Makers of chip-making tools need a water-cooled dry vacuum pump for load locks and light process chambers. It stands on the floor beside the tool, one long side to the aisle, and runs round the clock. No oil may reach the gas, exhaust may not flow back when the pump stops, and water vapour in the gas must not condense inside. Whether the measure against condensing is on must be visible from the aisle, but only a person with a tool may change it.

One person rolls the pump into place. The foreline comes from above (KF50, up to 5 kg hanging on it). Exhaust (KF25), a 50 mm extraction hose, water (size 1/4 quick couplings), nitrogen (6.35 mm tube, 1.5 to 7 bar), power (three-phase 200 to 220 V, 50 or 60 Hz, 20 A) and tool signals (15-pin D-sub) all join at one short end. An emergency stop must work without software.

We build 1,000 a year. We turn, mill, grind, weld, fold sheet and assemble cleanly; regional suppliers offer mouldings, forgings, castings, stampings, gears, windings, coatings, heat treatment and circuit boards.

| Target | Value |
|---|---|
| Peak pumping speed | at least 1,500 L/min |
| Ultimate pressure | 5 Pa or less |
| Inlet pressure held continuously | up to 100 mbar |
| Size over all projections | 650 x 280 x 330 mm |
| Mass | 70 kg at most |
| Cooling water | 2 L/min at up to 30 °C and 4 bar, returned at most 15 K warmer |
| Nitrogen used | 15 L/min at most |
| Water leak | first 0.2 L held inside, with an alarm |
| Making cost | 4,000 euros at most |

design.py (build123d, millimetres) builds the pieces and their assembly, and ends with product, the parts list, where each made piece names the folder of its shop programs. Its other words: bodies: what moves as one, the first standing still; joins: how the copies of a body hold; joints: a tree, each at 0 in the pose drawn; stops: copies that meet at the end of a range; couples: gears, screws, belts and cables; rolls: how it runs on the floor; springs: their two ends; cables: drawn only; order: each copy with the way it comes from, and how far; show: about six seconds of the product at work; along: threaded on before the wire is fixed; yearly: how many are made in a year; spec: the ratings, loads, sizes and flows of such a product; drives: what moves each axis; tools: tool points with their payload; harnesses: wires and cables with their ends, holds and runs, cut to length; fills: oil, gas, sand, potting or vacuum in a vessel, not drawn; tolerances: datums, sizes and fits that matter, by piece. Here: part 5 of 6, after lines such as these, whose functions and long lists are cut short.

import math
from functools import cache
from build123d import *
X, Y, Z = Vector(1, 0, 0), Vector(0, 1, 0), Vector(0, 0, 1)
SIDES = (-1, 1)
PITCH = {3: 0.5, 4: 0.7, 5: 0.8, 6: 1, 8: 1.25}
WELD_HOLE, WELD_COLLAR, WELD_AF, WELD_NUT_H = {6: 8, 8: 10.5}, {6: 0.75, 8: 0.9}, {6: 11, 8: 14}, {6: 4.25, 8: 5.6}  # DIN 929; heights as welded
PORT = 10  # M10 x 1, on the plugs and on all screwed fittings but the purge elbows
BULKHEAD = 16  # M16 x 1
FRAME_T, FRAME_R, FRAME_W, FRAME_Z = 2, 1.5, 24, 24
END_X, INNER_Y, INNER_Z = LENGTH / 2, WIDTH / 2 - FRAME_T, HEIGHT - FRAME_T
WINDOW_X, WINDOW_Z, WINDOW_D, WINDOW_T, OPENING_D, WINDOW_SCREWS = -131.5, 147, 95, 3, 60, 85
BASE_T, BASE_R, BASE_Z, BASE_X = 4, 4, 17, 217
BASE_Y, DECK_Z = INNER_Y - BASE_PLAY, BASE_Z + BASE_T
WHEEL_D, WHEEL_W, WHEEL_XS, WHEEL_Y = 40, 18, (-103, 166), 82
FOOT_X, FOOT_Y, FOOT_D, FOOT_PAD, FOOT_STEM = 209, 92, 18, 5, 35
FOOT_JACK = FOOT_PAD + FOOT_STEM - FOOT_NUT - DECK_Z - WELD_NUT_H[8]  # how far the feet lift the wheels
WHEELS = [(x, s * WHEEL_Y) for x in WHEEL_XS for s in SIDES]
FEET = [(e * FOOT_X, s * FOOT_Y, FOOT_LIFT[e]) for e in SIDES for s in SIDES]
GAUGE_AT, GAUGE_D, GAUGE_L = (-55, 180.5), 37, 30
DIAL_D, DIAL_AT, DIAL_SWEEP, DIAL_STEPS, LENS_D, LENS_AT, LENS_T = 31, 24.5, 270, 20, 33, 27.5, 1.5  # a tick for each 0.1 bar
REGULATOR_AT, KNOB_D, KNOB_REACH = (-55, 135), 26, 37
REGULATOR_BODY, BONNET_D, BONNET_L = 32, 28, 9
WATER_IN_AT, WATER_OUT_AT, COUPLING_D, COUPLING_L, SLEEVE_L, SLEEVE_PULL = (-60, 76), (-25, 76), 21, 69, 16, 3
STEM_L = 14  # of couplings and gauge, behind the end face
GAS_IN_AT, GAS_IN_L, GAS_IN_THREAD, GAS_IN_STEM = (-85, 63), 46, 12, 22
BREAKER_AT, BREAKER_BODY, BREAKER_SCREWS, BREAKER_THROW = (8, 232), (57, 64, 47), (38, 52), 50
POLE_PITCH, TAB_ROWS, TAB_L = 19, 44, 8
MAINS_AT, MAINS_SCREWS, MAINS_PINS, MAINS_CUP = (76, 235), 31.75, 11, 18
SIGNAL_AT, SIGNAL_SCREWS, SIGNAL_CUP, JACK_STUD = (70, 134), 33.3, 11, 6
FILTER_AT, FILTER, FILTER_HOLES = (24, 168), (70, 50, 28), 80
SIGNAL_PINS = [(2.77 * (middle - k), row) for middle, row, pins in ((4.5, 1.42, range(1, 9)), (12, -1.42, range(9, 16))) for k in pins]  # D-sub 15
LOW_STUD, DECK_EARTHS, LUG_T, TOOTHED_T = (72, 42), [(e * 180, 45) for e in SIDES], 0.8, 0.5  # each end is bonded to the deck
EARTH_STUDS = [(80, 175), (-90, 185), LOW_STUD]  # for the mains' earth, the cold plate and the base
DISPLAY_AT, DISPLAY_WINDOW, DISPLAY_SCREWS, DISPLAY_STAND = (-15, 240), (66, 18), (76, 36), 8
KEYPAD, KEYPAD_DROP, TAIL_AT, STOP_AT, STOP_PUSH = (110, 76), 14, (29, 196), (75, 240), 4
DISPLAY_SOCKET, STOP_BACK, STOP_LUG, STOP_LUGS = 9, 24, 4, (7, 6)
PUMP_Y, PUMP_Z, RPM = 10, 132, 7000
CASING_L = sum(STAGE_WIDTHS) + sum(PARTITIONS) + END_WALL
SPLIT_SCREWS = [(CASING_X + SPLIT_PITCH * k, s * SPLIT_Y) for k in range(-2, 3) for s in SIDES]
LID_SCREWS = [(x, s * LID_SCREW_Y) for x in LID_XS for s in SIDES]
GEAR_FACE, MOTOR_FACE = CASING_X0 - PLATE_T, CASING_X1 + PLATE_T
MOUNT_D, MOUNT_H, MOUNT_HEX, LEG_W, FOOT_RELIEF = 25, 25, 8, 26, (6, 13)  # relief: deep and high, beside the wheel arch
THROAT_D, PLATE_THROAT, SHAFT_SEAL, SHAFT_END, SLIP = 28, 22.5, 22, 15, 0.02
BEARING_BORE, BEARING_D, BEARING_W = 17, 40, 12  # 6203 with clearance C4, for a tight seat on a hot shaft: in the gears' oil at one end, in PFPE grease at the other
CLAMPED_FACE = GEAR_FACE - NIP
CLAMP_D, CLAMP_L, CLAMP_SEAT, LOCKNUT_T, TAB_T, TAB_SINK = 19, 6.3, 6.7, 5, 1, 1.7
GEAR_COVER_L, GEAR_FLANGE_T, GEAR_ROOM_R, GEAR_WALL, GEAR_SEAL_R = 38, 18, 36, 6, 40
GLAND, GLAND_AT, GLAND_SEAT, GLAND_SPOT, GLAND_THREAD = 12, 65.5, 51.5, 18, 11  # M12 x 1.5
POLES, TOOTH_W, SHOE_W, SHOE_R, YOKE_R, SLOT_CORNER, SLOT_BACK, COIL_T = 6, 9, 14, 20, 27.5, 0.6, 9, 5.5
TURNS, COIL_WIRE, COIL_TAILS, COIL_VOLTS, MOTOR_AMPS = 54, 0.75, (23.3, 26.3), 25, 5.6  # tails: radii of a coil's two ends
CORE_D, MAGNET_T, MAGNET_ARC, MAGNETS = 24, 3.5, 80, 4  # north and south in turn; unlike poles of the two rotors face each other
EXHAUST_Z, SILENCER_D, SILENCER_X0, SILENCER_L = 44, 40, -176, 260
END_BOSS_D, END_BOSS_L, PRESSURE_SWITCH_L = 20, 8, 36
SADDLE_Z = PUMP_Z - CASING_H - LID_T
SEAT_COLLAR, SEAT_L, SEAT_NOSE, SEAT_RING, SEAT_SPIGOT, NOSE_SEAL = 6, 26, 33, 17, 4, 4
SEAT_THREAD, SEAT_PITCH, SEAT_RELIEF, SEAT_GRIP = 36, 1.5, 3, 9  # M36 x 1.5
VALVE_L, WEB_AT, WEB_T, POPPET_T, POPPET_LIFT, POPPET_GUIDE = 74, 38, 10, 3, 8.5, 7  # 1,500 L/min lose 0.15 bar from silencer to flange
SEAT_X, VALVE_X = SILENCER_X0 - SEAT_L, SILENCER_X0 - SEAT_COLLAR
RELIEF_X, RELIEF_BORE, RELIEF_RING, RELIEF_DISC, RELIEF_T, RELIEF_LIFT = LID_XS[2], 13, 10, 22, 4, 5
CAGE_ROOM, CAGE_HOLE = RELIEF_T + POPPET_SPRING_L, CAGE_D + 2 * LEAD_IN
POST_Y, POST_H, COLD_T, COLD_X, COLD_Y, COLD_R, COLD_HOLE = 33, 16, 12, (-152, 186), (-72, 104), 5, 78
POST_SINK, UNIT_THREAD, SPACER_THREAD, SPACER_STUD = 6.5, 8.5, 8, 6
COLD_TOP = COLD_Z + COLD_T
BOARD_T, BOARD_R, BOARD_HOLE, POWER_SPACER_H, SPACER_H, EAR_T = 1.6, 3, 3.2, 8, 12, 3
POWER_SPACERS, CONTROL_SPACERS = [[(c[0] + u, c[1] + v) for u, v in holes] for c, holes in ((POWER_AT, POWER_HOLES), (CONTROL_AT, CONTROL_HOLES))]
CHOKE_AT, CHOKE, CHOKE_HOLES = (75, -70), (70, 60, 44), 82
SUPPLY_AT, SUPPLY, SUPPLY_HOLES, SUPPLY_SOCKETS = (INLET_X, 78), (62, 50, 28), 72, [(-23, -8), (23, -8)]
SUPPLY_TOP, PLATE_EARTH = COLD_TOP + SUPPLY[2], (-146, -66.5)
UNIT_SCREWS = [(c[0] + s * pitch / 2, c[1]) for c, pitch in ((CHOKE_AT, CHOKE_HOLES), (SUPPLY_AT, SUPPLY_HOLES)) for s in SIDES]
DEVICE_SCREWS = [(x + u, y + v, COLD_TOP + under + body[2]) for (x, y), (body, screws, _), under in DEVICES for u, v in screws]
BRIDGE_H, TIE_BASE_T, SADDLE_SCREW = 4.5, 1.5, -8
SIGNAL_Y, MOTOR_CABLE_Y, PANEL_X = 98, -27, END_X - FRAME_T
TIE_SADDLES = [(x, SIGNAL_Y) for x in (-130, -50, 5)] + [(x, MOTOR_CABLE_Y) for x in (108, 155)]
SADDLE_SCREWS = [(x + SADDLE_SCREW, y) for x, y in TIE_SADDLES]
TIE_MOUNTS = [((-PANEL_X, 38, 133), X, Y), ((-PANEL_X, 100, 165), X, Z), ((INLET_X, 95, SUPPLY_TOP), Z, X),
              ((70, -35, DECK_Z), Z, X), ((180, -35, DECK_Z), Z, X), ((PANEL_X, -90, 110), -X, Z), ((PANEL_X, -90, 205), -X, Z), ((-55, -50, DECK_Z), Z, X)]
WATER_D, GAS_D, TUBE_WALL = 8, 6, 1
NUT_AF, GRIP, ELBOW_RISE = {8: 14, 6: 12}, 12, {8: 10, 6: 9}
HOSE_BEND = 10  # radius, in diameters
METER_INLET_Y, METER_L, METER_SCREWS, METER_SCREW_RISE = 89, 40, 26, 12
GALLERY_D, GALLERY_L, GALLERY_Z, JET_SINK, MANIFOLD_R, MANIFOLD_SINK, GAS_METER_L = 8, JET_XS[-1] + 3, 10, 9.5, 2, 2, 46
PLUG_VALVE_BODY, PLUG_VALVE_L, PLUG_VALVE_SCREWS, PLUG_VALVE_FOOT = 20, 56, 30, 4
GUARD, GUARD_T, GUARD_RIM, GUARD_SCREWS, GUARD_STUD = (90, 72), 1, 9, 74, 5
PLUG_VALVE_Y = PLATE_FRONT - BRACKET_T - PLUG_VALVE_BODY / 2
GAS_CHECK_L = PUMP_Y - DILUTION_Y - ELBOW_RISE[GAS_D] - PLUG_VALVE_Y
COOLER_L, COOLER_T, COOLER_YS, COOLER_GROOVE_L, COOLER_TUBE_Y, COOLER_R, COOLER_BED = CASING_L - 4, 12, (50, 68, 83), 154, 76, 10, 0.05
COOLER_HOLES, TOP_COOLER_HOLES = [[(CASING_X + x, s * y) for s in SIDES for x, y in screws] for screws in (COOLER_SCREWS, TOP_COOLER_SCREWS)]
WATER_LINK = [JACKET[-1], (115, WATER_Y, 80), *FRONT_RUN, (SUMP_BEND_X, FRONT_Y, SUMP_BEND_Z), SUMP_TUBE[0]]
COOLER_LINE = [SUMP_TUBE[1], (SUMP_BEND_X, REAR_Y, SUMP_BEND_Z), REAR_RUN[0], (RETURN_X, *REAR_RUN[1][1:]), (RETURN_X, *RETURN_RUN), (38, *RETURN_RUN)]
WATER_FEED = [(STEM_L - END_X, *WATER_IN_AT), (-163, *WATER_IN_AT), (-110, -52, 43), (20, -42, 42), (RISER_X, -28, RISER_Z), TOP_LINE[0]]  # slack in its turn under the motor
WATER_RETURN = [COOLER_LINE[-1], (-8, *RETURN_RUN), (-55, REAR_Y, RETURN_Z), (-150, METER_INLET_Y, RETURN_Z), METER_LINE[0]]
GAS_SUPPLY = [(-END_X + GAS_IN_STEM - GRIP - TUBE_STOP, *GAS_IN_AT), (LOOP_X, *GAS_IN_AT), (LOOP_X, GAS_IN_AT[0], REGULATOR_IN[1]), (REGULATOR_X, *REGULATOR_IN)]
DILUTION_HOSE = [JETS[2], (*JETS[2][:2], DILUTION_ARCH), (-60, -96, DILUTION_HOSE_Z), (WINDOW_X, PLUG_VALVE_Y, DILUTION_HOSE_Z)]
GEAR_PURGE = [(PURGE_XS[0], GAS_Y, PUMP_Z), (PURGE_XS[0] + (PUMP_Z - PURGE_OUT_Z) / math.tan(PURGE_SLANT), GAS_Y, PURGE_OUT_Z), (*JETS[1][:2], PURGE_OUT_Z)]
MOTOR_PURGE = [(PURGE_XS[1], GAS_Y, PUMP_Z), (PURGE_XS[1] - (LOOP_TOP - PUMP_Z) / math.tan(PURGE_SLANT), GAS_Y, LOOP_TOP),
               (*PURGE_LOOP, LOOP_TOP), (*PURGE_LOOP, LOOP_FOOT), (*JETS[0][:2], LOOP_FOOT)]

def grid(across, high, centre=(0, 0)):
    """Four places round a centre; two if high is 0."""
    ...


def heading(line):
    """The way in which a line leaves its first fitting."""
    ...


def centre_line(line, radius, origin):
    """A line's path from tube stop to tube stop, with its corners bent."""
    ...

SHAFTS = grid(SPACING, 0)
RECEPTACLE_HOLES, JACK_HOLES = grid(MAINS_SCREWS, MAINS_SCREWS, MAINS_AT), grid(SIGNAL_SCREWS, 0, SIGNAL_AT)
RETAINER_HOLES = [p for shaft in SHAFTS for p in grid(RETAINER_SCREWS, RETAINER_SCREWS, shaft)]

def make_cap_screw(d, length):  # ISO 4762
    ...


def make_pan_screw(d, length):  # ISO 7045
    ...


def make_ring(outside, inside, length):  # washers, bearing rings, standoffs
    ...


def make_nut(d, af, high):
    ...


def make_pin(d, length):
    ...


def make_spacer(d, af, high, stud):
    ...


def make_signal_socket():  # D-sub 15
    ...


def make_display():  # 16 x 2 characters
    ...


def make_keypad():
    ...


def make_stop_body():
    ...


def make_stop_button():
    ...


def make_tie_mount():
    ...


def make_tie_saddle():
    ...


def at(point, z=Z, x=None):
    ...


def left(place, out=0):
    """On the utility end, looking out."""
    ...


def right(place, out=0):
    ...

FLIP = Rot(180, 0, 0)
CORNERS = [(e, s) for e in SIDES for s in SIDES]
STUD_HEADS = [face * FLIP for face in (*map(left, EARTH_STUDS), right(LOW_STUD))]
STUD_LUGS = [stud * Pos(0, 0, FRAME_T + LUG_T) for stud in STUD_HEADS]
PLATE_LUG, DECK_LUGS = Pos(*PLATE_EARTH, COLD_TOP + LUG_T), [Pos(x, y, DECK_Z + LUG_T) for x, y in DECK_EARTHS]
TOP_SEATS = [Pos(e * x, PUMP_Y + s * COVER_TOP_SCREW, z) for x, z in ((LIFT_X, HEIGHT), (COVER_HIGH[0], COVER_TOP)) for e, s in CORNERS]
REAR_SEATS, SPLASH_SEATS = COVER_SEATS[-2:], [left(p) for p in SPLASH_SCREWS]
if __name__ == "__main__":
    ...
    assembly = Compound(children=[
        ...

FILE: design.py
        left(SIGNAL_AT) * make_signal_socket(),  # Signal socket
        *[left(p, 1) * make_spacer(3, 4.8, 5, JACK_STUD) for p in JACK_HOLES],  # Jack post
        *[left(p, -FRAME_T) * Rot(180, 0, 30) * make_nut(3, 5.5, 2.4) for p in RECEPTACLE_HOLES + JACK_HOLES],  # Socket nut
        *[stud * make_pin(4, 15) for stud in STUD_HEADS],  # Earth stud
        *[seat * make_ring(8, 4.3, TOOTHED_T) for seat in STUD_LUGS + [PLATE_LUG] + DECK_LUGS + TOP_SEATS + REAR_SEATS + SPLASH_SEATS],  # Toothed washer
        *[seat * Pos(0, 0, TOOTHED_T) * make_nut(4, 7, 3.2) for seat in STUD_LUGS],  # Earth nut
        PLATE_LUG * Pos(0, 0, TOOTHED_T) * make_cap_screw(4, 8),  # Earth screw
        *[seat * Pos(0, 0, TOOTHED_T) * make_cap_screw(4, 6) for seat in DECK_LUGS],  # Deck earth screw
        *[Pos(x, y, COLD_TOP) * make_tie_saddle() for x, y in TIE_SADDLES],  # Tie saddle
        *[Pos(x, y, COLD_TOP + TIE_BASE_T) * make_pan_screw(3, 8) for x, y in SADDLE_SCREWS],  # Tie saddle screw
        *[at(*mount) * make_tie_mount() for mount in TIE_MOUNTS],  # Tie mount
        right(DISPLAY_AT) * make_keypad(),  # Keypad
        right(DISPLAY_AT, -DISPLAY_STAND - BOARD_T) * make_display(),  # Display
        *[right(p) * FLIP * make_ring(4.2, 3, DISPLAY_STAND) for p in grid(*DISPLAY_SCREWS, DISPLAY_AT)],  # Display standoff
        *[right(p, -DISPLAY_STAND - BOARD_T) * FLIP * make_pan_screw(3, 8) for p in grid(*DISPLAY_SCREWS, DISPLAY_AT)],  # Display screw
        right(STOP_AT) * make_stop_body(),  # Stop switch
        right(STOP_AT) * make_stop_button(),  # Stop button
        right(STOP_AT, -FRAME_T) * FLIP * make_nut(BULKHEAD, 19, 5),  # Bulkhead nut
    ])


# ---------------------------------------------------------------- product

def copies(name, count, first=1):
    return [f"{name}-{k}" for k in range(first, first + count)]


def made(material, finish, *names):
    return {name: {"folder": name.lower().replace(" ", "_"), "material": material, "finish": finish} for name in names}


def standard(size, *names):
    return {name: {"bought": size, "finish": "stainless steel"} for name in names}


def bought(what, material, finish, grams, *threads, **more):
    return {"bought": what, "material": material, "finish": finish, "grams": grams, **({"threads": list(threads)} if threads else {}), **more}


def thread(male, d, start, end, pitch=None):
    start, end = [list(p) if isinstance(p, tuple) else [0, 0, p] for p in (start, end)]
    return {"male": male, "d": d, "pitch": pitch or PITCH.get(d, 1), "from": start, "to": end}


def fitting(what, grams, *threads):
    return bought(what, "stainless steel 316", "stainless steel", grams, *threads)


def seal(what, grams):
    return bought(what, "rubber FKM", "black rubber", grams)


def hose(line, d):
    length = round(centre_line(line, HOSE_BEND * d, line[0])[0].length)
    return bought(f"PFA hose {d} x {d - 2 * TUBE_WALL}, {length} long, with a support sleeve in each end", "PFA", "white plastic", round(0.006 * d * length), flexible=True)


def put(names, way=None, travel=60, **more):
    step = {"put": [names] if isinstance(names, str) else names, **more}
    return {**step, "from": list(way), "travel": travel} if way else step


def group(name, *steps):
    return {"group": name, "steps": list(steps)}


def joint(name, kind, point, axis, **more):
    return {"name": name, "type": kind, "on": "cabinet", "moves": name, "at": list(point), "axis": list(axis), **more}


ROTORS = ("front rotor", "rear rotor")
STUB = thread(True, PORT, 0, -6)
STEM = (thread(True, BULKHEAD, 0, -STEM_L), thread(False, PORT, -STEM_L, 8 - STEM_L))
REGULATOR_Z = -FRAME_T - REGULATOR_BODY / 2
OILED_BEARING = "ball bearing 6203/C4, 17 x 40 x 12, open"
GREASED_BEARING = "ball bearing 6203-2Z/C4, 17 x 40 x 12, filled with PFPE vacuum grease"
CASTOR = "fixed castor 40 x 18, 40 kg"
COUPLING = "bulkhead quick coupling socket 1/4 with shut-off valve, 10 bar"
REGULATOR = "panel pressure regulator for nitrogen, 0.2 to 2 bar"
GAUGE = "panel pressure gauge 0 to 2 bar, back entry"
HAND_VALVE = "quarter-turn plug valve for 6 mm tube"
BREAKER = "three-pole circuit breaker switch 250 V 15 A, with shunt trip 24 V 4 W on leads"
STOP = "emergency stop switch 16 mm, two break contacts, 24 V 1 A"

pieces = {
    **made("mild steel S235", "black paint", "Base", "Wheel arch", "Wheel kerb", "End kerb", "Exhaust kerb", "Coupling plate", "Duct neck", "Duct spigot"),
    **made("mild steel S235", "zinc steel", "Top strip"),
    **made("steel DC01", "black paint", "Utility frame", "Operator frame", "Side strip", "Duct flange", "Valve guard", "Splash guard"),
    **made("steel DC01", "#e4e5e2 paint", "Front cover", "Rear cover"),
    **made("PC", "clear", "Window"),
    **made("ductile iron", "nickel", "Lower casing", "Upper casing", "Gear end plate", "Motor end plate"),
    **made("ductile iron GJS-600", "nickel", "Rotor"),
    **made("stainless steel 304", "stainless steel", "Top plate", "Bottom plate", "Inlet pipe", "Inlet flange", "Silencer shell", "Silencer tube",
           "Silencer baffle", "Silencer end", "Silencer saddle", "Silencer hanger", "Valve seat", "Exhaust body", "Poppet spring", "Bearing shim",
           "Cold plate tube", "Jacket tube", "Water link", "Sump tube", "Cooler tube", "Top cooler tube", "Valve bracket", "Inlet screen", "Relief cage"),
    **made("stainless steel 316L", "stainless steel", "Gas supply tube", "Gas feed tube", "Gauge tube", "Dilution tube", "Magnet sleeve"),
    **made("stainless steel 440C", "stainless steel", "Seal sleeve"),
    **made("PTFE", "white plastic", "Poppet", "Relief poppet"),
    **made("mild steel S235", "blackened steel", "Bearing retainer"),
    **made("steel C45", "blackened steel", "Oil slinger", "Gear spacer"),
    **made("steel C45", "nickel", "Rotor spacer"),
    **made("nitriding steel 31CrMoV9", "blackened steel", "Timing gear"),
    **made("aluminium A356", "aluminium", "Gear cover", "Motor frame"),
    **made("aluminium 6061-T6", "aluminium", "Cold plate", "Casing cooler", "Top cooler", "Gas manifold"),
    **made("electrical steel M270-35A", "steel", "Stator core", "Rotor core"),
    **made("aramid paper", "#e9dfc4 plastic", "Slot liner", "End insulator"),
    **made("copper winding", "copper", "Stator coil"),
    **made("cast epoxy", "#5a3a22 plastic", "Stator potting"),
    **made("PPS-GF40", "#8a7350 plastic", "Motor can"),
    **made("magnet NdFeB", "nickel", "Rotor magnet"),
    **made("FR4", "green", "Power board", "Control board", "Stator board"),

    **standard("ISO4762 M4x6", "Castor screw", "Deck earth screw"),
    **standard("ISO4762 M4x8", "Bonding screw", "Hand valve screw", "Earth screw", "Leak sensor screw", "Clip screw"),
    **standard("ISO4762 M4x10", "Bracket screw", "Unit screw"),
    **standard("ISO4762 M4x30", "Manifold screw"),
    **standard("ISO4762 M5x16", "Top plate screw", "Bottom plate screw"),
    **standard("ISO4762 M5x20", "Cooler screw", "Top cooler screw"),
    **standard("ISO4762 M5x25", "Silencer screw"),
    **standard("ISO4762 M6x10", "Mount screw"),
    **standard("ISO4762 M6x16", "Cold plate screw", "Frame screw"),
    **standard("ISO4762 M6x40", "Casing screw"),
    **standard("ISO4762 M6x30", "End plate screw", "Gear cover screw"),
    **standard("ISO4762 M6x50", "Motor screw"),
    **standard("ISO7045 M3x6", "Power board screw"),
    **standard("ISO7045 M3x12", "Semiconductor screw"),
    **standard("ISO7045 M3x8", "Sensor screw", "Board screw", "Breaker screw", "Receptacle screw", "Display screw", "Tie saddle screw"),
    **standard("ISO7045 M4x8", "Cover screw", "Top screw", "Window screw", "Duct screw", "Guard screw", "Splash guard screw"),
    **standard("ISO7045 M4x10", "Retainer screw"),
    **standard("ISO7380 M8x10", "Blanking screw"),
    **standard("CLINCH M4", "Side nut", "Window nut", "Panel nut", "Splash guard nut"),
    **standard("ISO7089 M4", "Bonding washer"),
    **standard("ISO7089 M6", "Frame washer"),
    **standard("ISO4032 M3", "Socket nut"),
    **standard("ISO4032 M4", "Earth nut", "Filter nut"),
    **standard("ISO4032 M8", "Foot nut"),
    **standard("ISO4035 M12x1", "Inlet nut"),
    **standard("STUD M4x10", "Filter stud"),
    **standard("STUD M4x15", "Earth stud"),
    **standard("STANDOFF M3x8", "Display standoff"),
    **standard("ISO2338 6x16", "Split dowel", "End dowel", "Motor dowel"),
    "Bearing outer": bought(OILED_BEARING, "bearing steel 100Cr6", "steel", 47),
    "Bearing inner": bought(OILED_BEARING, "bearing steel 100Cr6", "steel", 18),
    "Greased bearing outer": bought(GREASED_BEARING, "bearing steel 100Cr6", "steel", 47),
    "Greased bearing inner": bought(GREASED_BEARING, "bearing steel 100Cr6", "steel", 18),
    "Motor gland": {"bought": "GLAND M12"},
    "Can seal": {"bought": "ORING 45x2", "material": "rubber FKM"},
    "Seat ring": {"bought": "ORING 17x2", "material": "rubber FKM"},
    "Exhaust seal": {"bought": "ORING 30x2", "material": "rubber FKM"},
    "Relief ring": {"bought": "ORING 10x2", "material": "rubber FKM"},
    "Hanger seal": {"bought": "ORING 35x2", "material": "rubber FKM"},
    "Split seal": seal(f"FKM sealing cord 2 mm, {CASING_L + 1} long", 1),  # its ends press into the end seals
    "Plate seal": seal("FKM O-ring 156 x 2, laid in an oblong groove", 3),
    "End seal": seal("FKM O-ring 126 x 2, laid in an oval groove", 2),
    "Gear cover seal": seal("FKM O-ring 116 x 2, laid in an oval groove", 2),
    "Saddle seal": seal("FKM O-ring 26 x 2, laid in an oblong groove", 0.5),
    "Inlet grommet": bought("membrane grommet for a hole of 80 in 2 mm sheet, for pipes of 50 to 60", "rubber EPDM", "black rubber", 10),
    "Tube clip": bought("cushioned P-clip DIN 3016 for 8 mm tube, 12 wide", "stainless steel 304", "stainless steel", 6),
    "Lip seal": bought("PTFE shaft lip seal 22 x 32 x 5", "PTFE", "dark grey plastic", 5),
    "Wave spring": bought("wave spring for bearing 6203, 39 x 33, free height 4, 100 N at 2.5", "spring steel", "steel", 1.1),
    "Taper clamp": bought("taper clamp ring set 15 x 19 x 6.3, 22 N m", "alloy steel 42CrMo4", "steel", 5),
    "Locknut": bought("shaft locknut KM2, M15 x 1", "steel C45", "steel", 10, thread(False, SHAFT_END, 0, LOCKNUT_T)),
    "Lock washer": bought("tab washer MB2 to DIN 5406", "steel DC01", "steel", 2.5),
    "Rotor key": bought("parallel key DIN 6885 A 4 x 4 x 28", "steel C45", "steel", 3),
    "Screen circlip": bought("circlip DIN 472 47 x 1.75", "stainless spring steel 301", "stainless steel", 7, flexible=True),
    "Wide washer": fitting("wide washer ISO 7093 M6", 3),
    "Toothed washer": fitting("serrated lock washer DIN 6798 A 4.3", 0.14),
    "Spring washer": fitting("curved spring washer DIN 137 A 3.2", 0.06),  # as the screw has pressed it flat
    "Window washer": bought("wide nylon washer 4.3 x 12 x 1", "PA6", "white plastic", 0.1),
    "Weld nut": bought("weld nut DIN 929 M8", "mild steel S235", "black paint", 6, thread(False, 8, -WELD_COLLAR[8], WELD_NUT_H[8])),
    "Rim nut": bought("weld nut DIN 929 M6", "mild steel S235", "black paint", 3, thread(False, 6, -WELD_COLLAR[6], WELD_NUT_H[6])),
    "Castor fork": bought(CASTOR, "steel DC01", "blackened steel", 55),
    "Castor wheel": bought(CASTOR, "PA6", "grey plastic", 20),
    "Levelling foot": bought("levelling foot M8 x 35 with locking patch", "steel C45", "blackened steel", 26, thread(True, 8, FOOT_PAD, FOOT_PAD + FOOT_STEM)),
    "Rubber mount": bought("rubber mount 25 x 25, M6 stud and hexagon nut, 70 Shore A, 300 N/mm, 500 N, to 120 C", "rubber EPDM", "black rubber", 30,
                           thread(True, 6, MOUNT_H, MOUNT_H + 10), thread(False, 6, 0, 9)),
    "Sight glass": bought("oil sight glass M16 x 1 with seal", "brass C360", "brass", 16, thread(True, BULKHEAD, 0, -GEAR_WALL)),
    "Oil plug": fitting("screw plug M10 x 1 with FKM seal", 6, thread(True, PORT, 0, -GEAR_WALL)),
    "Oil drain": fitting("drain plug M10 x 1 with FKM seal and screw-down hose nipple", 13, thread(True, PORT, 0, -GEAR_WALL)),
    "Cold plate post": fitting("hexagon spacer M6 x 16, male and female", 10, thread(True, 6, 0, -9), thread(False, 6, POST_H, 5)),
    **{name: bought(f"hexagon spacer M3 x {high}, male and female", "brass C360", "nickel", grams, thread(True, 3, 0, -SPACER_STUD), thread(False, 3, high, high / 3))
       for name, high, grams in (("Power board spacer", POWER_SPACER_H, 1.8), ("Board spacer", SPACER_H, 2.5))},
    "Guard spacer": fitting("hexagon spacer M4 x 20, male and female", 6, thread(True, 4, 0, -GUARD_STUD), thread(False, 4, PLUG_VALVE_BODY, PLUG_VALVE_BODY / 2)),
    "Tie saddle": bought("screw-down saddle for cable ties to 3.6, M3", "PA6", "white plastic", 0.3),
    "Tie mount": bought("self-adhesive mount 13 x 13 for cable ties to 3.6", "PA6", "white plastic", 0.4),
    "Jack post": bought("D-sub jack post M3", "brass C360", "nickel", 1, thread(True, 3, 0, -JACK_STUD)),

    "Water coupling": fitting(COUPLING, 95, *STEM),
    "Coupling sleeve": fitting(COUPLING, 13),
    "Bulkhead nut": fitting("panel nut M16 x 1", 4, thread(False, BULKHEAD, 0, 5)),
    "Water union": fitting("compression union elbow for 8 mm tube", 36),
    "Straight union": fitting("straight compression union for 8 mm tube", 28),
    "Water elbow": fitting("positionable compression elbow for 8 mm tube, M10 x 1", 32, STUB),
    "Water connector": fitting("straight compression fitting for 8 mm tube, M10 x 1", 20, STUB),
    "Gas elbow": fitting("positionable compression elbow for 6 mm tube, M10 x 1", 22, STUB),
    "Purge elbow": fitting("positionable compression elbow for 6 mm tube, M5", 20, thread(True, 5, 0, -5)),
    "Standpipe elbow": fitting("adjustable compression elbow for 6 mm tube, with standpipe", 20),
    "Gas connector": fitting("straight compression fitting for 6 mm tube, M10 x 1", 16, STUB),
    "Nitrogen inlet": fitting("bulkhead compression union, 6.35 to 6 mm tube", 80, thread(True, GAS_IN_THREAD, 0, -12)),
    "Nitrogen gauge": bought(GAUGE, "stainless steel 304", "chrome", 68, *STEM),
    "Gauge hand": bought(GAUGE, "aluminium 5052-H32", "black paint", 0.1),
    "Gauge lens": bought(GAUGE, "PC", "clear", 1.5),
    "Regulator body": bought(REGULATOR, "aluminium A380", "aluminium", 110, thread(True, BONNET_D, -FRAME_T, BONNET_L),
                             *[thread(False, PORT, (16 * u, 16 * v, REGULATOR_Z), (8 * u, 8 * v, REGULATOR_Z)) for u, v in ((1, 0), (-1, 0), (0, -1))]),
    "Regulator knob": bought(REGULATOR, "acetal (POM)", "#c8300c plastic", 14),
    "Regulator nut": bought("panel nut M28 x 1", "acetal (POM)", "black plastic", 2, thread(False, BONNET_D, 0, 6)),
    "Hand valve body": fitting(HAND_VALVE, 80),
    "Hand valve handle": bought(HAND_VALVE, "PA6-GF30", "#2f6a52 plastic", 22),
    **{name: fitting(f"in-line check valve M10 x 1, {inlet} inlet, opens at 0.07 bar", 32, STUB, thread(False, PORT, GAS_CHECK_L, GAS_CHECK_L - 8))
       for name, inlet in (("Gas check valve", "female"), ("Purge check valve", "male"))},
    "Dilution orifice": fitting("screw-in orifice M5, bore 0.6", 1.1, thread(True, 5, 0, -4)),
    "Purge orifice": fitting("screw-in orifice M5, bore 0.4", 1.1, thread(True, 5, 0, -4)),
    # The motor end lies at the inlet's pressure, to which this trickle adds 0.6 Pa.
    "Purge restrictor": fitting("screw-in flow restrictor M5 with sintered plug, 10 mL/min", 1.1, thread(True, 5, 0, -4)),
    "Water feed hose": hose(WATER_FEED, WATER_D),
    "Water return hose": hose(WATER_RETURN, WATER_D),
    "Dilution hose": hose(DILUTION_HOSE, GAS_D),
    "Gear purge hose": hose(GEAR_PURGE, GAS_D),
    "Motor purge hose": hose(MOTOR_PURGE, GAS_D),

    "Water flow sensor": bought("turbine water flow sensor 0.5 to 5 L/min, 24 V 0.2 W, with leads", "PPS-GF40", "black plastic", 70,
                                *[thread(False, 3, (-22, y, METER_SCREW_RISE), (-14, y, METER_SCREW_RISE)) for y, _ in grid(METER_SCREWS, 0)]),
    "Gas flow sensor": bought("nitrogen flow sensor 0 to 25 L/min, 24 V 0.8 W, with leads", "PBT-GF30", "light grey plastic", 45,
                              thread(True, PORT, (0, 0, 0), (6, 0, 0)), thread(False, PORT, (-GAS_METER_L, 0, 0), (8 - GAS_METER_L, 0, 0))),
    "Temperature sensor": fitting("screw-in thermistor probe M6, 10 k, with leads", 8, thread(True, 6, 0, -8)),
    "Motor temperature sensor": fitting("screw-in thermistor probe M6, 10 k, to 200 C, in an insulating stem 3 x 19, with leads", 8, thread(True, 6, 0, -8)),
    "Casing thermostat": fitting("screw-in bimetal thermostat M6, breaks at 100 C, 24 V 1 A, with leads", 10, thread(True, 6, 0, -8)),
    "Winding thermostat": fitting("screw-in bimetal thermostat M6, breaks at 150 C, 24 V 0.5 A, in an insulating stem 4 x 19, with leads", 9, thread(True, 6, 0, -8)),
    "Leak sensor": bought("optical water leak sensor, 24 V 0.3 W, output on while dry, with leads", "PP", "black plastic", 9),
    "Exhaust pressure switch": fitting("pressure switch M10 x 1, breaks at 0.3 bar, 24 V, to 150 C, with leads", 55, thread(True, PORT, 0, -END_BOSS_L)),
    "Mains filter": bought("potted three-phase mains filter 250 V 15 A, common-mode choke and Y capacitors, with leads", "steel DC01", "nickel", 260),
    "Rectifier": bought("three-phase bridge rectifier GUO40-08NO1, 800 V 40 A, isolated back", "epoxy moulding compound", "black plastic", 9),
    "Converter transistor": bought("SiC MOSFET C3M0120090D, 900 V 23 A, TO-247", "epoxy moulding compound", "black plastic", 6),
    "Converter diode": bought("SiC Schottky diode C3D20060D, 600 V 20 A, TO-247", "epoxy moulding compound", "black plastic", 6),
    "Inverter": bought("three-phase IGBT module with gate drivers STGIPS20K60, 600 V 18 A, isolated back", "epoxy moulding compound", "black plastic", 13),
    "Insulator": bought("alumina thermal pad for TO-247, 20 x 25 x 1", "alumina ceramic", "white plastic", 2),
    "Choke": bought("potted DC choke 1 mH 16 A, with leads", "cast epoxy", "black plastic", 790),
    "Control supply": bought("enclosed power supply 120 to 370 V DC in, 24 V 15 W out", "aluminium 5052-H32", "aluminium", 130),
    "Breaker body": bought(BREAKER, "bakelite", "black plastic", 270,
                           *[thread(False, 3, (u, v, -FRAME_T), (u, v, -FRAME_T - 8)) for u, v in grid(*BREAKER_SCREWS)]),
    "Breaker handle": bought(BREAKER, "PA6-GF30", "white plastic", 12),
    "Mains receptacle": bought("round flange receptacle, shell 22, four pins, 250 V 40 A", "aluminium A380", "aluminium", 65),
    "Signal socket": bought("D-sub 15 panel socket, solder cups", "steel DC01", "nickel", 9),
    "Keypad": bought("self-adhesive membrane keypad, five keys", "PET", "dark grey plastic", 10),
    "Display": bought("LCD module 16 x 2 with I2C interface, 5 V 0.2 W", "FR4", "#4c6a3a plastic", 35),
    "Stop switch": bought(STOP, "PA6-GF30", "yellow plastic", 16, thread(True, BULKHEAD, 0, -13)),
    "Stop button": bought(STOP, "PA6-GF30", "red plastic", 8),
}
pieces["Valve seat"]["threads"] = [thread(True, SEAT_THREAD, SEAT_COLLAR + SEAT_RELIEF, SEAT_COLLAR + SEAT_GRIP, SEAT_PITCH)]
pieces["Exhaust body"]["threads"] = [thread(False, SEAT_THREAD, 0, SEAT_GRIP, SEAT_PITCH)]

bodies = {
    "cabinet": ["Base-1"],
    **{name: [behind_gear] + [f"{piece}-{k}" for piece in ("Rotor", "Timing gear", "Taper clamp", "Rotor spacer", "Rotor key", "Rotor core", "Magnet sleeve")]
       + [f"{piece}-{n}" for piece in ("Seal sleeve", "Lock washer", "Locknut") for n in (k, k + 2)]
       + [f"Bearing inner-{k}", f"Greased bearing inner-{k}"] + copies("Rotor magnet", MAGNETS, MAGNETS * (k - 1) + 1)
       for k, name, behind_gear in zip((1, 2), ROTORS, ("Oil slinger-1", "Gear spacer-1"))},
    "check valve": ["Poppet-1", "Seat ring-1"],
    "relief valve": ["Relief poppet-1", "Relief ring-1"],
    "nitrogen valve": ["Hand valve handle-1"],
    "regulator": ["Regulator knob-1"],
    "gauge": ["Gauge hand-1"],
    "breaker": ["Breaker handle-1"],
    "stop": ["Stop button-1"],
    **{f"sleeve {k}": [f"Coupling sleeve-{k}"] for k in (1, 2)},
    **{f"wheel {k}": [f"Castor wheel-{k}"] for k in range(1, 5)},
    **{f"foot {k}": [f"Levelling foot-{k}", f"Foot nut-{k}"] for k in range(1, 5)},
}

# Each tube or hose, and the fittings whose ferrules are swaged onto it
FERRULES = {
    "Water feed hose-1": ("Water connector-1", "Water union-1"), "Top cooler tube-1": ("Water union-1", "Water union-2"),
    "Cold plate tube-1": ("Water union-2", "Water union-3"), "Jacket tube-1": ("Water union-3", "Water union-4"), "Water link-1": ("Water union-4", "Water union-5"),
    "Sump tube-1": ("Water union-5", "Water union-6"), "Cooler tube-1": ("Water union-6", "Straight union-1"),
    "Water return hose-1": ("Straight union-1", "Water union-7"), "Water flow sensor-1": ("Water union-7", "Water elbow-1"),
    "Gas supply tube-1": ("Nitrogen inlet-1", "Gas elbow-1"), "Gauge tube-1": ("Gas elbow-2", "Gas elbow-5"),
    "Gas feed tube-1": ("Gas elbow-3", "Gas connector-2"), "Dilution hose-1": ("Gas connector-1", "Standpipe elbow-1"),
    "Standpipe elbow-1": ("Hand valve body-1",), "Dilution tube-1": ("Hand valve body-1", "Gas elbow-4"),
    "Gear purge hose-1": ("Gas elbow-7", "Purge elbow-1"), "Motor purge hose-1": ("Gas elbow-6", "Purge elbow-2"),
}
SEMICONDUCTORS = ["Rectifier-1", "Converter transistor-1", "Converter diode-1", "Inverter-1"]
FRAMES, END_PLATES = ("Utility frame-1", "Operator frame-1"), ("Gear end plate-1", "Motor end plate-1")

joins = [
    *[[name, "Base-1", "weld"] for name in copies("Wheel arch", 4) + copies("Weld nut", 4) + copies("Rim nut", 8)],  # MIG fillets; projection welds
    *[[name, "Base-1", "weld"] for name in [*copies("Wheel kerb", 4), "End kerb-1", "Exhaust kerb-1"]],  # watertight seams
    *[[f"Side strip-{k + 1}", FRAMES[k // 2], "weld"] for k in range(4)],  # spot welds
    ["Coupling plate-1", FRAMES[0], "weld"],  # spot welds
    *[[f"Side nut-{k}", f"Side strip-{k}", "press"] for k in range(1, 5)],
    *[[name, "Front cover-1", "press"] for name in copies("Window nut", 2)],
    *[[name, "Splash guard-1", "press"] for name in copies("Splash guard nut", 2)],
    *[[name, FRAMES[0], "press"] for name in copies("Panel nut", 5) + copies("Earth stud", 3) + copies("Filter stud", 2)],
    *[[name, FRAMES[1], "press"] for name in [*copies("Display standoff", 4), "Earth stud-4"]],
    *[[f"{a}-{k}", f"{b}-{k}", "glue"] for a, b in (("Foot nut", "Levelling foot"), ("Mount screw", "Rubber mount")) for k in range(1, 5)],  # thread-locking compound
    *[[f"Rubber mount-{k + 1}", END_PLATES[k // 2], "glue"] for k in range(4)],  # thread-locking compound
    *[[name, END_PLATES[0], "glue"] for name in copies("Retainer screw", len(RETAINER_HOLES))],  # thread-locking compound
    ["Keypad-1", FRAMES[1], "glue"],
    *[[f"Tie mount-{k}", on, "glue"] for k, on in enumerate((FRAMES[0], FRAMES[0], "Control supply-1", "Base-1", "Base-1", FRAMES[1], FRAMES[1], "Base-1"), 1)],
    *[[f"{a}-1", f"{b}-1", "weld"] for a, b in (  # TIG; saddle and hanger are screwed to a flat fixture meanwhile
        ("Duct neck", "Duct flange"), ("Duct spigot", "Duct neck"), ("Inlet pipe", "Top plate"), ("Inlet flange", "Inlet pipe"),
        ("Silencer tube", "Valve seat"), ("Silencer baffle", "Silencer tube"), ("Valve seat", "Silencer shell"), ("Silencer end", "Silencer shell"),
        ("Silencer saddle", "Silencer shell"), ("Silencer hanger", "Silencer shell"))],
    *[[name, "Lower casing-1", "press"] for name in copies("Split dowel", 2) + copies("End dowel", 4)],
    *[[name, END_PLATES[1], "press"] for name in copies("Motor dowel", 2)],
    ["Relief cage-1", "Silencer hanger-1", "press"],
    *[[f"Lip seal-{k + 1}", END_PLATES[k // 2], "press"] for k in range(4)],
    *[[name, f"Rotor-{k % 2 + 1}", "press"] for k, name in enumerate(copies("Seal sleeve", 4) + copies("Bearing inner", 2) + copies("Greased bearing inner", 2))],
    *[[cord, "Lower casing-1", "glue"] for cord in copies("Split seal", 2)],  # FKM sealant fills the last 5 of each groove, up to the end seals
    *[[f"Taper clamp-{k}", f"{other}-{k}", "clamp"] for k in (1, 2) for other in ("Rotor", "Timing gear")],
    *[[f"Rotor magnet-{k + 1}", f"{on}-{k // MAGNETS + 1}", "glue"] for k in range(2 * MAGNETS) for on in ("Rotor core", "Magnet sleeve")],
    ["Motor frame-1", "Stator core-1", "glue"],
    *[[name, "Stator board-1", "solder"] for name in copies("Stator coil", 2 * POLES)],
    *[[name, "Stator potting-1", "glue"] for piece, count in (("Stator core", 1), ("End insulator", 2), ("Slot liner", 2 * POLES), ("Stator coil", 2 * POLES), ("Motor can", 2))
      for name in copies(piece, count)],
    ["Motor frame-1", "Jacket tube-1", "overmould"],
    ["Gear cover-1", "Sump tube-1", "overmould"],
    *[[line, plate, "glue"] for line, plate in (  # bedded in heat-conducting epoxy
        ("Cold plate tube-1", "Cold plate-1"), ("Water link-1", "Casing cooler-1"), ("Cooler tube-1", "Casing cooler-2"),
        ("Top cooler tube-1", "Top cooler-1"), ("Top cooler tube-1", "Top cooler-2"))],
    ["Tube clip-1", "Top cooler tube-1", "clamp"],
    *[[name, "Power board-1", "solder"] for name in SEMICONDUCTORS],
    *[[end, line, "crimp"] for line, ends in FERRULES.items() for end in ends],  # compression joints, whose nuts undo
]

joints = [
    *[joint(name, "hinge", (CLAMPED_FACE + BEARING_W / 2, PUMP_Y + y, PUMP_Z), X) for name, (y, _) in zip(ROTORS, SHAFTS)],
    joint("check valve", "slide", (VALVE_X - WEB_AT, PUMP_Y, EXHAUST_Z), -X, range=[0, POPPET_LIFT], holds_by="load"),
    joint("relief valve", "slide", (RELIEF_X, PUMP_Y, SADDLE_Z - CAGE_ROOM), -Z, range=[0, RELIEF_LIFT], holds_by="load"),
    joint("nitrogen valve", "hinge", (WINDOW_X, PLUG_VALVE_Y, WINDOW_Z), Y, range=[0, 90], holds_by=["Hand valve body-1", "Hand valve handle-1"]),
    joint("regulator", "hinge", (-END_X - 2 * BONNET_L, *REGULATOR_AT), X, holds_by=["Regulator body-1", "Regulator knob-1"]),  # a screw of several turns
    joint("gauge", "hinge", (-END_X - DIAL_AT, *GAUGE_AT), X, range=[0, DIAL_SWEEP], holds_by="load"),
    joint("breaker", "hinge", (-END_X, *BREAKER_AT), Y, range=[0, BREAKER_THROW], holds_by=["Breaker body-1", "Breaker handle-1"]),
    joint("stop", "slide", (END_X, *STOP_AT), -X, range=[0, STOP_PUSH], holds_by=["Stop switch-1", "Stop button-1"]),
    *[joint(f"sleeve {k}", "slide", (-END_X - COUPLING_L + SLEEVE_L / 2, *p), X, range=[0, SLEEVE_PULL], holds_by=[f"Water coupling-{k}", f"Coupling sleeve-{k}"])
      for k, p in enumerate((WATER_IN_AT, WATER_OUT_AT), 1)],
    *[joint(f"wheel {k}", "hinge", (x, y, WHEEL_D / 2), Y) for k, (x, y) in enumerate(WHEELS, 1)],
    *[joint(f"foot {k}", "screw", (x, y, DECK_Z), -Z, pitch=PITCH[8],
            range=[360 * (lift + FOOT_PAD - BASE_Z) / PITCH[8], 360 * (lift + FOOT_JACK) / PITCH[8]]) for k, (x, y, lift) in enumerate(FEET, 1)],
]

order = [
    # Sub-assemblies of the block. Gear cover and motor frame are cast round their tubes, and not slid onto them
    group("gear plate", put("Gear end plate-1"), put("End seal-1", X)),
    group("motor plate", put("Motor end plate-1"), put("End seal-2", -X)),
    group("gear cover", put("Sump tube-1"), put("Gear cover-1", Y, 180), put(["Sight glass-1", "Oil drain-1"], -X), put("Oil plug-1", Y)),
    *[group(f"magnet rotor {k}", put(f"Rotor core-{k}"), put(copies("Rotor magnet", MAGNETS, MAGNETS * (k - 1) + 1), X), put(f"Magnet sleeve-{k}", X))
      for k in (1, 2)],
    group("stator", put("Stator core-1"), put(copies("Slot liner", 2 * POLES), X), put("End insulator-1", -X), put("End insulator-2", X),
          put(copies("Stator coil", 2 * POLES), in_place="wound"), put("Stator board-1", X)),
    group("motor", put("Jacket tube-1"), put("Motor frame-1", X), put("@stator", -X, 80), put(["Motor gland-1", "Motor temperature sensor-1", "Winding thermostat-1"], Z),
          put("Stator potting-1", in_place="poured"), put(copies("Motor can", 2), -X, 80)),
    group("inlet", put("Top plate-1"), put("Inlet pipe-1", Z), put("Inlet flange-1", Z), put("Inlet screen-1", Z), put("Screen circlip-1", Z)),
    group("check poppet", put("Poppet-1"), put("Seat ring-1", X)),
    group("relief poppet", put("Relief poppet-1"), put("Relief ring-1", Z)),
    group("silencer", put("Valve seat-1"), put("Silencer tube-1", X), put("Silencer baffle-1", X), put("Silencer shell-1", X, 260), put("Silencer end-1", X),
          put(["Silencer saddle-1", "Silencer hanger-1"], Z), put("Saddle seal-1", Z), put("Exhaust pressure switch-1", X), put("Exhaust seal-1", -X),
          put("@check poppet", -X), put("Poppet spring-1", -X), put("Exhaust body-1", -X),
          put(["Relief cage-1", "Hanger seal-1"], Z), put("Poppet spring-2", Z), put("@relief poppet", Z)),
    *[group(f"cooler {k}", put(f"Casing cooler-{k}"), put(name, path=[[0, 0, COOLER_T], [0, 50 * s, 0]]),
            *[put(union, -heading(way)) for union, way in zip(FERRULES[name], (line, line[::-1]))])
      for k, s, name, line in ((1, -1, "Water link-1", WATER_LINK), (2, 1, "Cooler tube-1", COOLER_LINE))],
    group("top coolers", put("Top cooler tube-1"), put(copies("Top cooler", 2), -Z, 20), put("Water union-2", -X)),  # bedded on a flat fixture
    group("hand valve", put(["Hand valve body-1", "Hand valve handle-1"]), put("Standpipe elbow-1", -Z)),
    group("drive", put("Power board-1"), put(SEMICONDUCTORS, -Z)),  # soldered in a jig that stands for the cold plate
    group("electrics", put("Cold plate-1"), put("Cold plate tube-1", -Z),
          put(["Choke-1", "Control supply-1"], Z), put(copies("Unit screw", len(UNIT_SCREWS)), Z),
          put(copies("Power board spacer", len(POWER_SPACERS)) + copies("Board spacer", len(CONTROL_SPACERS)), Z),
          put([*copies("Tie saddle", len(TIE_SADDLES)), "Tie mount-3"], Z),
          put(copies("Tie saddle screw", len(TIE_SADDLES)), Z)),
    group("rotor pair", put("Rotor-1"), put("Rotor-2", Y), put(copies("Seal sleeve", 2), -X), put(copies("Seal sleeve", 2, 3), X, 100)),
    group("block", put("Lower casing-1"), put(copies("Split dowel", 2) + copies("Split seal", 2), Z), put("@rotor pair", Z),
          put("Upper casing-1", Z), put(copies("Casing screw", len(SPLIT_SCREWS)), Z, 80),
          put(copies("End dowel", 2), -X, 80), put("@gear plate", -X, 80), put(copies("End plate screw", 4), -X, 80),
          put(copies("End dowel", 2, 3), X, 110), put("@motor plate", X, 110), put(copies("End plate screw", 4, 5), X, 110),
          put(copies("Lip seal", 2), -X), put(copies("Bearing shim", 2), -X),
          *[put([f"Bearing outer-{k}", f"Bearing inner-{k}"], -X) for k in (1, 2)],
          put(copies("Bearing retainer", 2), -X), put(copies("Retainer screw", 8), -X),
          put(copies("Lip seal", 2, 3), X, 100), put(copies("Wave spring", 2), X, 100),
          *[put([f"Greased bearing outer-{k}", f"Greased bearing inner-{k}"], X, 100) for k in (1, 2)],
          put(["Oil slinger-1", "Gear spacer-1"], -X), put("Timing gear-1", -X), put("Timing gear-2", -X), put(copies("Taper clamp", 2), -X),
          put(copies("Lock washer", 2), -X), put(copies("Locknut", 2), -X),
          put(copies("Rotor spacer", 2), X, 80), put(copies("Rotor key", 2), Z), put("@magnet rotor 1", X), put("@magnet rotor 2", X),
          put(copies("Lock washer", 2, 3), X), put(copies("Locknut", 2, 3), X),
          put(copies("Can seal", 2) + copies("Motor dowel", 2), X, 80), put("@motor", X, 80), put(copies("Motor screw", 4), X, 100),
          put("Gear cover seal-1", -X), put("@gear cover", -X), put(copies("Gear cover screw", 4), -X),
          put("Plate seal-2", Z), put("@inlet", Z), put(copies("Top plate screw", len(LID_SCREWS)), Z, 120),
          put("Plate seal-1", -Z), put("Bottom plate-1", -Z), put(copies("Bottom plate screw", 4), -Z), put("@silencer", -Z), put(copies("Silencer screw", 4), -Z),
          put(copies("Rubber mount", 4), -Z), put(["Temperature sensor-1", "Casing thermostat-1"], Y),
          put(["Gas check valve-1", *copies("Purge elbow", 2)], -Y), put("Gas elbow-4", -Y),
          put("Valve bracket-1", -Y), put(copies("Bracket screw", 2), -Y), put("@hand valve", -Y), put(copies("Hand valve screw", 2), -Y),
          put(copies("Guard spacer", 2), -Y), put("Dilution tube-1", Z),
          put("Water union-3", -Y), put("@cooler 1", -Y), put("@cooler 2", Y, 80), put(copies("Cooler screw", len(COOLER_HOLES)), -Z),
          put("@top coolers", Z, 140), put(copies("Top cooler screw", len(TOP_COOLER_HOLES)), Z, 120),
          put("Tube clip-1", -Z, 80), put("Clip screw-1", Y), put("Water union-1", -Z)),
    # Sub-assemblies of the cabinet
    group("manifold", put("Gas manifold-1"), put(["Dilution orifice-1", "Purge orifice-1", "Purge restrictor-1"], Z),
          put("Gas flow sensor-1", -X), put("Gas connector-2", -X), put("Gas elbow-6", Z), put(["Purge check valve-1", "Gas connector-1"], Z), put("Gas elbow-7", Z),
          put("Gas feed tube-1", -X)),
    *[group(f"side strip {k}", put(f"Side strip-{k}"), put(f"Side nut-{k}", Y * -s)) for k, (_, s) in enumerate(CORNERS, 1)],
    group("splash guard", put("Splash guard-1"), put(copies("Splash guard nut", 2), X, 20)),
    group("duct", put("Duct flange-1"), put("Duct neck-1", -X), put("Duct spigot-1", -X)),
    group("utility end", put(FRAMES[0]), put(copies("Panel nut", 5), X), put(copies("Earth stud", 3) + copies("Filter stud", 2), -X),
          put("@side strip 1", X), put("@side strip 2", X), put("Coupling plate-1", X),
          put("Top strip-1", X), put(copies("Toothed washer", 2, 8), Z), put(copies("Top screw", 2), Z), put(copies("Tie mount", 2), X),
          put("@duct", -X), put(copies("Duct screw", 4), -X, 110), put("Bonding washer-1", -X), put("Bonding screw-1", -X),
          put("Nitrogen inlet-1", -X), put("Inlet nut-1", X), put(["Nitrogen gauge-1", "Gauge hand-1", "Gauge lens-1"], -X),
          *[put([f"Water coupling-{k}", f"Coupling sleeve-{k}"], -X) for k in (1, 2)], put(copies("Bulkhead nut", 3), X),
          put(["Water connector-1", "Water elbow-1", "Gas elbow-5"], X),
          *[put(name, path=[[0, GRIP + 1, 0], [60, 0, 0]]) for name in ("Water flow sensor-1", "Water union-7")], put(copies("Sensor screw", 2), -X),
          group("regulator", put(["Regulator body-1", "Regulator knob-1"]), put("Gas elbow-1", -Z), put("Gas elbow-2", Y), put("Gas elbow-3", -Y),
                put("Gas supply tube-1", heading(GAS_SUPPLY[::-1]))),
          put("@regulator", X, 100), put("Regulator nut-1", -X), put("Gauge tube-1", path=[[0, 0, GRIP + 1], [60, 0, 0]]),
          put("Mains filter-1", X), put(copies("Filter nut", 2), X),
          put(["Breaker body-1", "Breaker handle-1"], X, 100), put(copies("Breaker screw", 4), -X),
          put(["Mains receptacle-1", "Signal socket-1"], -X), put(copies("Receptacle screw", 4) + copies("Jack post", 2), -X), put(copies("Socket nut", 6), X),
          put(copies("Toothed washer", 3), X), put(copies("Earth nut", 3), X),
          put("@splash guard", X), put(copies("Toothed washer", 2, 18), -X), put(copies("Splash guard screw", 2), -X)),
    group("operator end", put(FRAMES[1]), put([*copies("Display standoff", 4), "Earth stud-4"], X), put("@side strip 3", -X), put("@side strip 4", -X),
          put("Top strip-2", -X), put(copies("Toothed washer", 2, 10), Z), put(copies("Top screw", 2, 3), Z),
          put("Display-1", -X), put(copies("Display screw", 4), -X), put("Keypad-1", X), put(["Stop switch-1", "Stop button-1"], X), put("Bulkhead nut-4", -X),
          put(copies("Tie mount", 2, 6), -X), put("Toothed washer-4", -X), put("Earth nut-4", -X)),
    group("front cover", put("Front cover-1"), put(copies("Window nut", 2), Y), put("Window-1", -Y), put(copies("Window washer", 2), -Y), put(copies("Window screw", 2), -Y)),
    # The pump
    put("Base-1"), put(copies("Rim nut", 8)[::2], Y), put(copies("Rim nut", 8)[1::2], -Y), put(copies("Wheel arch", 4) + copies("Weld nut", 4), Z),
    put(copies("Wheel kerb", 4), -Z), put("Exhaust kerb-1", -X), put("End kerb-1", X),
    *[put([f"Castor fork-{k}", f"Castor wheel-{k}"], -Z) for k in range(1, 5)], put(copies("Castor screw", 8), -Z), put(copies("Levelling foot", 4), -Z),
    put(copies("Foot nut", 4), Z), put([*copies("Tie mount", 2, 4), "Tie mount-8", "Leak sensor-1"], Z), put(copies("Leak sensor screw", 2), Z),
    put("@manifold", Z), put(copies("Manifold screw", 2), Z),
    put("@block", Z, 100), put(copies("Mount screw", 4), -Z),
    put(copies("Cold plate post", 4), Z, 110), put("@electrics", Z, 140), put(copies("Cold plate screw", 4), Z, 100),
    put(copies("Insulator", 2), Z), put("@drive", Z), put(copies("Spring washer", len(DEVICE_SCREWS)), Z),
    put(copies("Semiconductor screw", len(DEVICE_SCREWS)), Z), put(copies("Power board screw", len(POWER_SPACERS)), Z),
    put("Control board-1", Z), put(copies("Board screw", len(CONTROL_SPACERS)), Z),
    put("@utility end", -X, 100), put("@operator end", X),
    *[put(name, path=[[0, 0, 45], [-35 * e, 120, 0]]) for k, e in enumerate(SIDES, 1) for name in (f"Toothed washer-{k + 5}", f"Deck earth screw-{k}")],
    put("Toothed washer-5", Z), put("Earth screw-1", Z),
    *[step for first, way in ((1, -Y), (2, Y)) for step in (
        put(copies("Frame washer", 5, first)[::2] + [f"Wide washer-{first}"], way), put(copies("Frame screw", 7, first)[::2], way))],
    *[put(name, in_place="threaded") for name in FERRULES if "hose" in name],
    put("Valve guard-1", -Y), put(copies("Guard screw", 2), -Y),
    put("Rear cover-1", Y), put(copies("Toothed washer", 2, 16), Y), put(copies("Cover screw", 4, 5), Y),
    put("@front cover", path=[[0, 0, 30], [0, -250, 0]]), put(copies("Cover screw", 4), -Y),
    put(copies("Toothed washer", 4, 12), Z), put(copies("Top screw", 4, 5) + copies("Blanking screw", 4), Z), put("Inlet grommet-1", Z),
]


def socket(board, ref, **more):
    return {"board": f"{board} board-1", "ref": ref, **more}


def end(on, by, point, out, row=None, **more):
    return {"on": on, "by": by, "at": list(point), "out": list(out), **({"row": list(row)} if row else {}), **more}


def tie(piece, k, bundle, **more):
    """A cable tie on that saddle or mount, round a bundle of that diameter."""
    place, normal, along = TIE_MOUNTS[k - 1] if piece == "mount" else ((*TIE_SADDLES[k - 1], COLD_TOP), Z, X)
    return {f"{piece} {k}": {"tie": f"Tie {piece}-{k}", "at": list(Vector(place) + normal * (BRIDGE_H + bundle / 2)), "along": list(along), **more}}


def wires(a, b, size, amps, *cores):
    """cores: net, pin at a, pin at b, colour."""
    return [[net, f"{a}.{p}", f"{b}.{q}", f"{size} {colour}", amps] for net, p, q, colour in cores]


def in_turn(nets, colours):
    return [(net, k, k, colour) for k, (net, colour) in enumerate(zip(nets.split(), colours.split()), 1)]


TAB_X, LINE_Z, LOAD_Z = BREAKER_BODY[2] + TAB_L - PANEL_X, BREAKER_AT[1] + TAB_ROWS / 2, BREAKER_AT[1] - TAB_ROWS / 2
MAINS_CUPS = {pin: [MAINS_CUP - END_X, *place] for pin, place in zip("CBDA", grid(MAINS_PINS, MAINS_PINS, MAINS_AT))}
STOP_PINS = {pin: [END_X - STOP_BACK - STOP_LUG, *place] for pin, place in zip(("11", "12", "21", "22"), grid(*STOP_LUGS, STOP_AT))}
TOOL_SIGNALS = [(net, k, pin, colour) for (net, k, _, colour), pin in zip(
    in_turn("RUN WARNING ALARM OUT_COM START RESET IN_COM EMO_A EMO_B", "green yellow red black white grey blue orange violet"), (1, 2, 3, 9, 5, 6, 13, 8, 15))]
SIGNAL_CUPS = {str(pin): [SIGNAL_CUP - END_X, SIGNAL_AT[0] - SIGNAL_PINS[pin - 1][0], SIGNAL_AT[1] + SIGNAL_PINS[pin - 1][1]] for _, _, pin, _ in TOOL_SIGNALS}
PHASES, GLAND_X = in_turn("L1 L2 L3", "brown black grey"), MOTOR_FACE + GLAND_AT
MAINS_AMPS, STOP_AMPS, FILTER_TOP = 8, 0.02, Vector(FILTER[2] - PANEL_X, *FILTER_AT)
WIRED = "Earth screw-1"  # with both ends on, before the covers

harnesses = [
    {"name": "Mains inlet", "after": "Earth nut-1",
     "ends": {"inlet": end("Mains receptacle-1", "solder", (MAINS_CUP - END_X, *MAINS_AT), X, pins=MAINS_CUPS),
              "line": end("Breaker body-1", "spade 6.3", (TAB_X - TAB_L, BREAKER_AT[0], LINE_Z), X, Y, pitch=POLE_PITCH),
              "earth": end("Earth stud-1", "ring M4", (-PANEL_X, *EARTH_STUDS[0]), Z, X)},
     "runs": [["inlet", 145, [-165, 72, 245], [-135, 40, 256], "line"], ["inlet", 80, [-190, 82, 215], "earth"]],
     "wires": wires("inlet", "line", "2.5 mm2", MAINS_AMPS, *[(net, pin, k, colour) for (net, k, _, colour), pin in zip(PHASES, "ABC")])
     + wires("inlet", "earth", "2.5 mm2", 0, ("PE", "D", 1, "green-yellow"))},
    {"name": "Filter feed", "after": "Earth nut-1",
     "ends": {"load": end("Breaker body-1", "flag 6.3", (TAB_X, BREAKER_AT[0], LOAD_Z), -Z, Y, pitch=POLE_PITCH),
              "filter": end("Mains filter-1", "lead", FILTER_TOP + (0, 0, -16), X, Y, pitch=5)},
     "runs": [["load", 75, "filter"]],
     "wires": wires("load", "filter", "2.5 mm2", MAINS_AMPS, *PHASES)},
    {"name": "Drive feed", "after": WIRED,
     "ends": {"filter": end("Mains filter-1", "lead", FILTER_TOP + (0, -30, 14), X, Z, pitch=5), "drive": socket("Power", "J1")},
     "runs": [["filter", 115, [-172, -28, 190], [-178, -38, 222], "drive"]],
     "wires": wires("filter", "drive", "2.5 mm2", MAINS_AMPS, *PHASES)},
    {"name": "Bond", "after": WIRED,
     "ends": {"frame": end("Earth stud-2", "ring M4", (-PANEL_X, *EARTH_STUDS[1]), Z, X), "plate": end("Earth screw-1", "ring M4", (*PLATE_EARTH, COLD_TOP), -X, Z)},
     "runs": [["frame", 95, [-200, -88, 225], "plate"]],
     "wires": wires("frame", "plate", "2.5 mm2", 0, *in_turn("PE", "green-yellow"))},
    *[{"name": name, "after": WIRED,
       "ends": {"frame": end(f"Earth stud-{k + 2}", "ring M4", (e * PANEL_X, *LOW_STUD), -Y, X * -e), "deck": end(f"Deck earth screw-{k}", "ring M4", (x, y, DECK_Z), X * e, Z)},
       "runs": [["frame", 52, [e * 214, y, 32], "deck"]],
       "wires": wires("frame", "deck", "2.5 mm2", 0, *in_turn("PE", "green-yellow"))}
      for k, (name, e, (x, y)) in enumerate(zip(("Base bond", "Operator end bond"), SIDES, DECK_EARTHS), 1)],
    {"name": "Choke", "after": WIRED,
     "ends": {"choke": end("Choke-1", "lead", (CHOKE_AT[0] - CHOKE[0] / 2, CHOKE_AT[1] - 8, COLD_TOP + 25), -X, Y, pitch=5), "drive": socket("Power", "J3")},
     "runs": [{"via": ["choke", 90, [0, -88, 242], "drive"], "cover": "twisted"}],
     "wires": wires("choke", "drive", "AWG14 PTFE", 12.5, *in_turn("SW DC", "orange red"))},
    {"name": "Motor", "after": "Stator board-1",  # soldered on the bench, drawn out through the gland's hole as the stator goes in, and potted
     "ends": {"motor": socket("Stator", "J1", out=[0.3, 0, 1]), "jacket": {"by": "strip", "at": [GLAND_X, PUMP_Y, PUMP_Z + GLAND_SEAT - 5], "along": [0, 0, 1]},
              "drive": socket("Power", "J4", after=WIRED)},
     "holds": {"gland": {"by": "Motor gland-1", "at": [GLAND_X, PUMP_Y, PUMP_Z + GLAND_SEAT + 15], "along": [0, 0, 1], "after": "Motor gland-1"},
               **tie("saddle", 5, 6.4, after=WIRED), **tie("saddle", 4, 6.4, after=WIRED)},
     "runs": [["motor", 24, "jacket", 20, "gland", 92, [196, -10, 234], "saddle 5", 47, "saddle 4", 85, [70, -26, 231], "drive"]],
     "wires": wires("motor", "jacket", "1 mm2 silicone", MOTOR_AMPS, ("U", 1, 1, "brown"), ("V", 3, 2, "black"), ("W", 2, 3, "grey")),
     "cables": [{"kind": "3x1 silicone cable", "d": 6.3, "from": "jacket", "to": "drive",
                 "cores": [[net, str(p), str(q), colour, MOTOR_AMPS] for net, p, q, colour in zip("UVW", (1, 2, 3), (3, 2, 1), ("brown", "black", "grey"))]}]},
    {"name": "Supply feed", "after": WIRED,
     "ends": {"drive": socket("Power", "J2"), "supply": end("Control supply-1", "JST VH 3", Vector(*SUPPLY_AT, SUPPLY_TOP) + SUPPLY_SOCKETS[0], Z, -Y)},
     "runs": [["drive", 65, [25, 74, 266], "supply"]],
     "wires": wires("drive", "supply", "AWG20 600 V", 0.1, ("AUX", 1, 1, "red"), ("GND", 3, 3, "black"))},
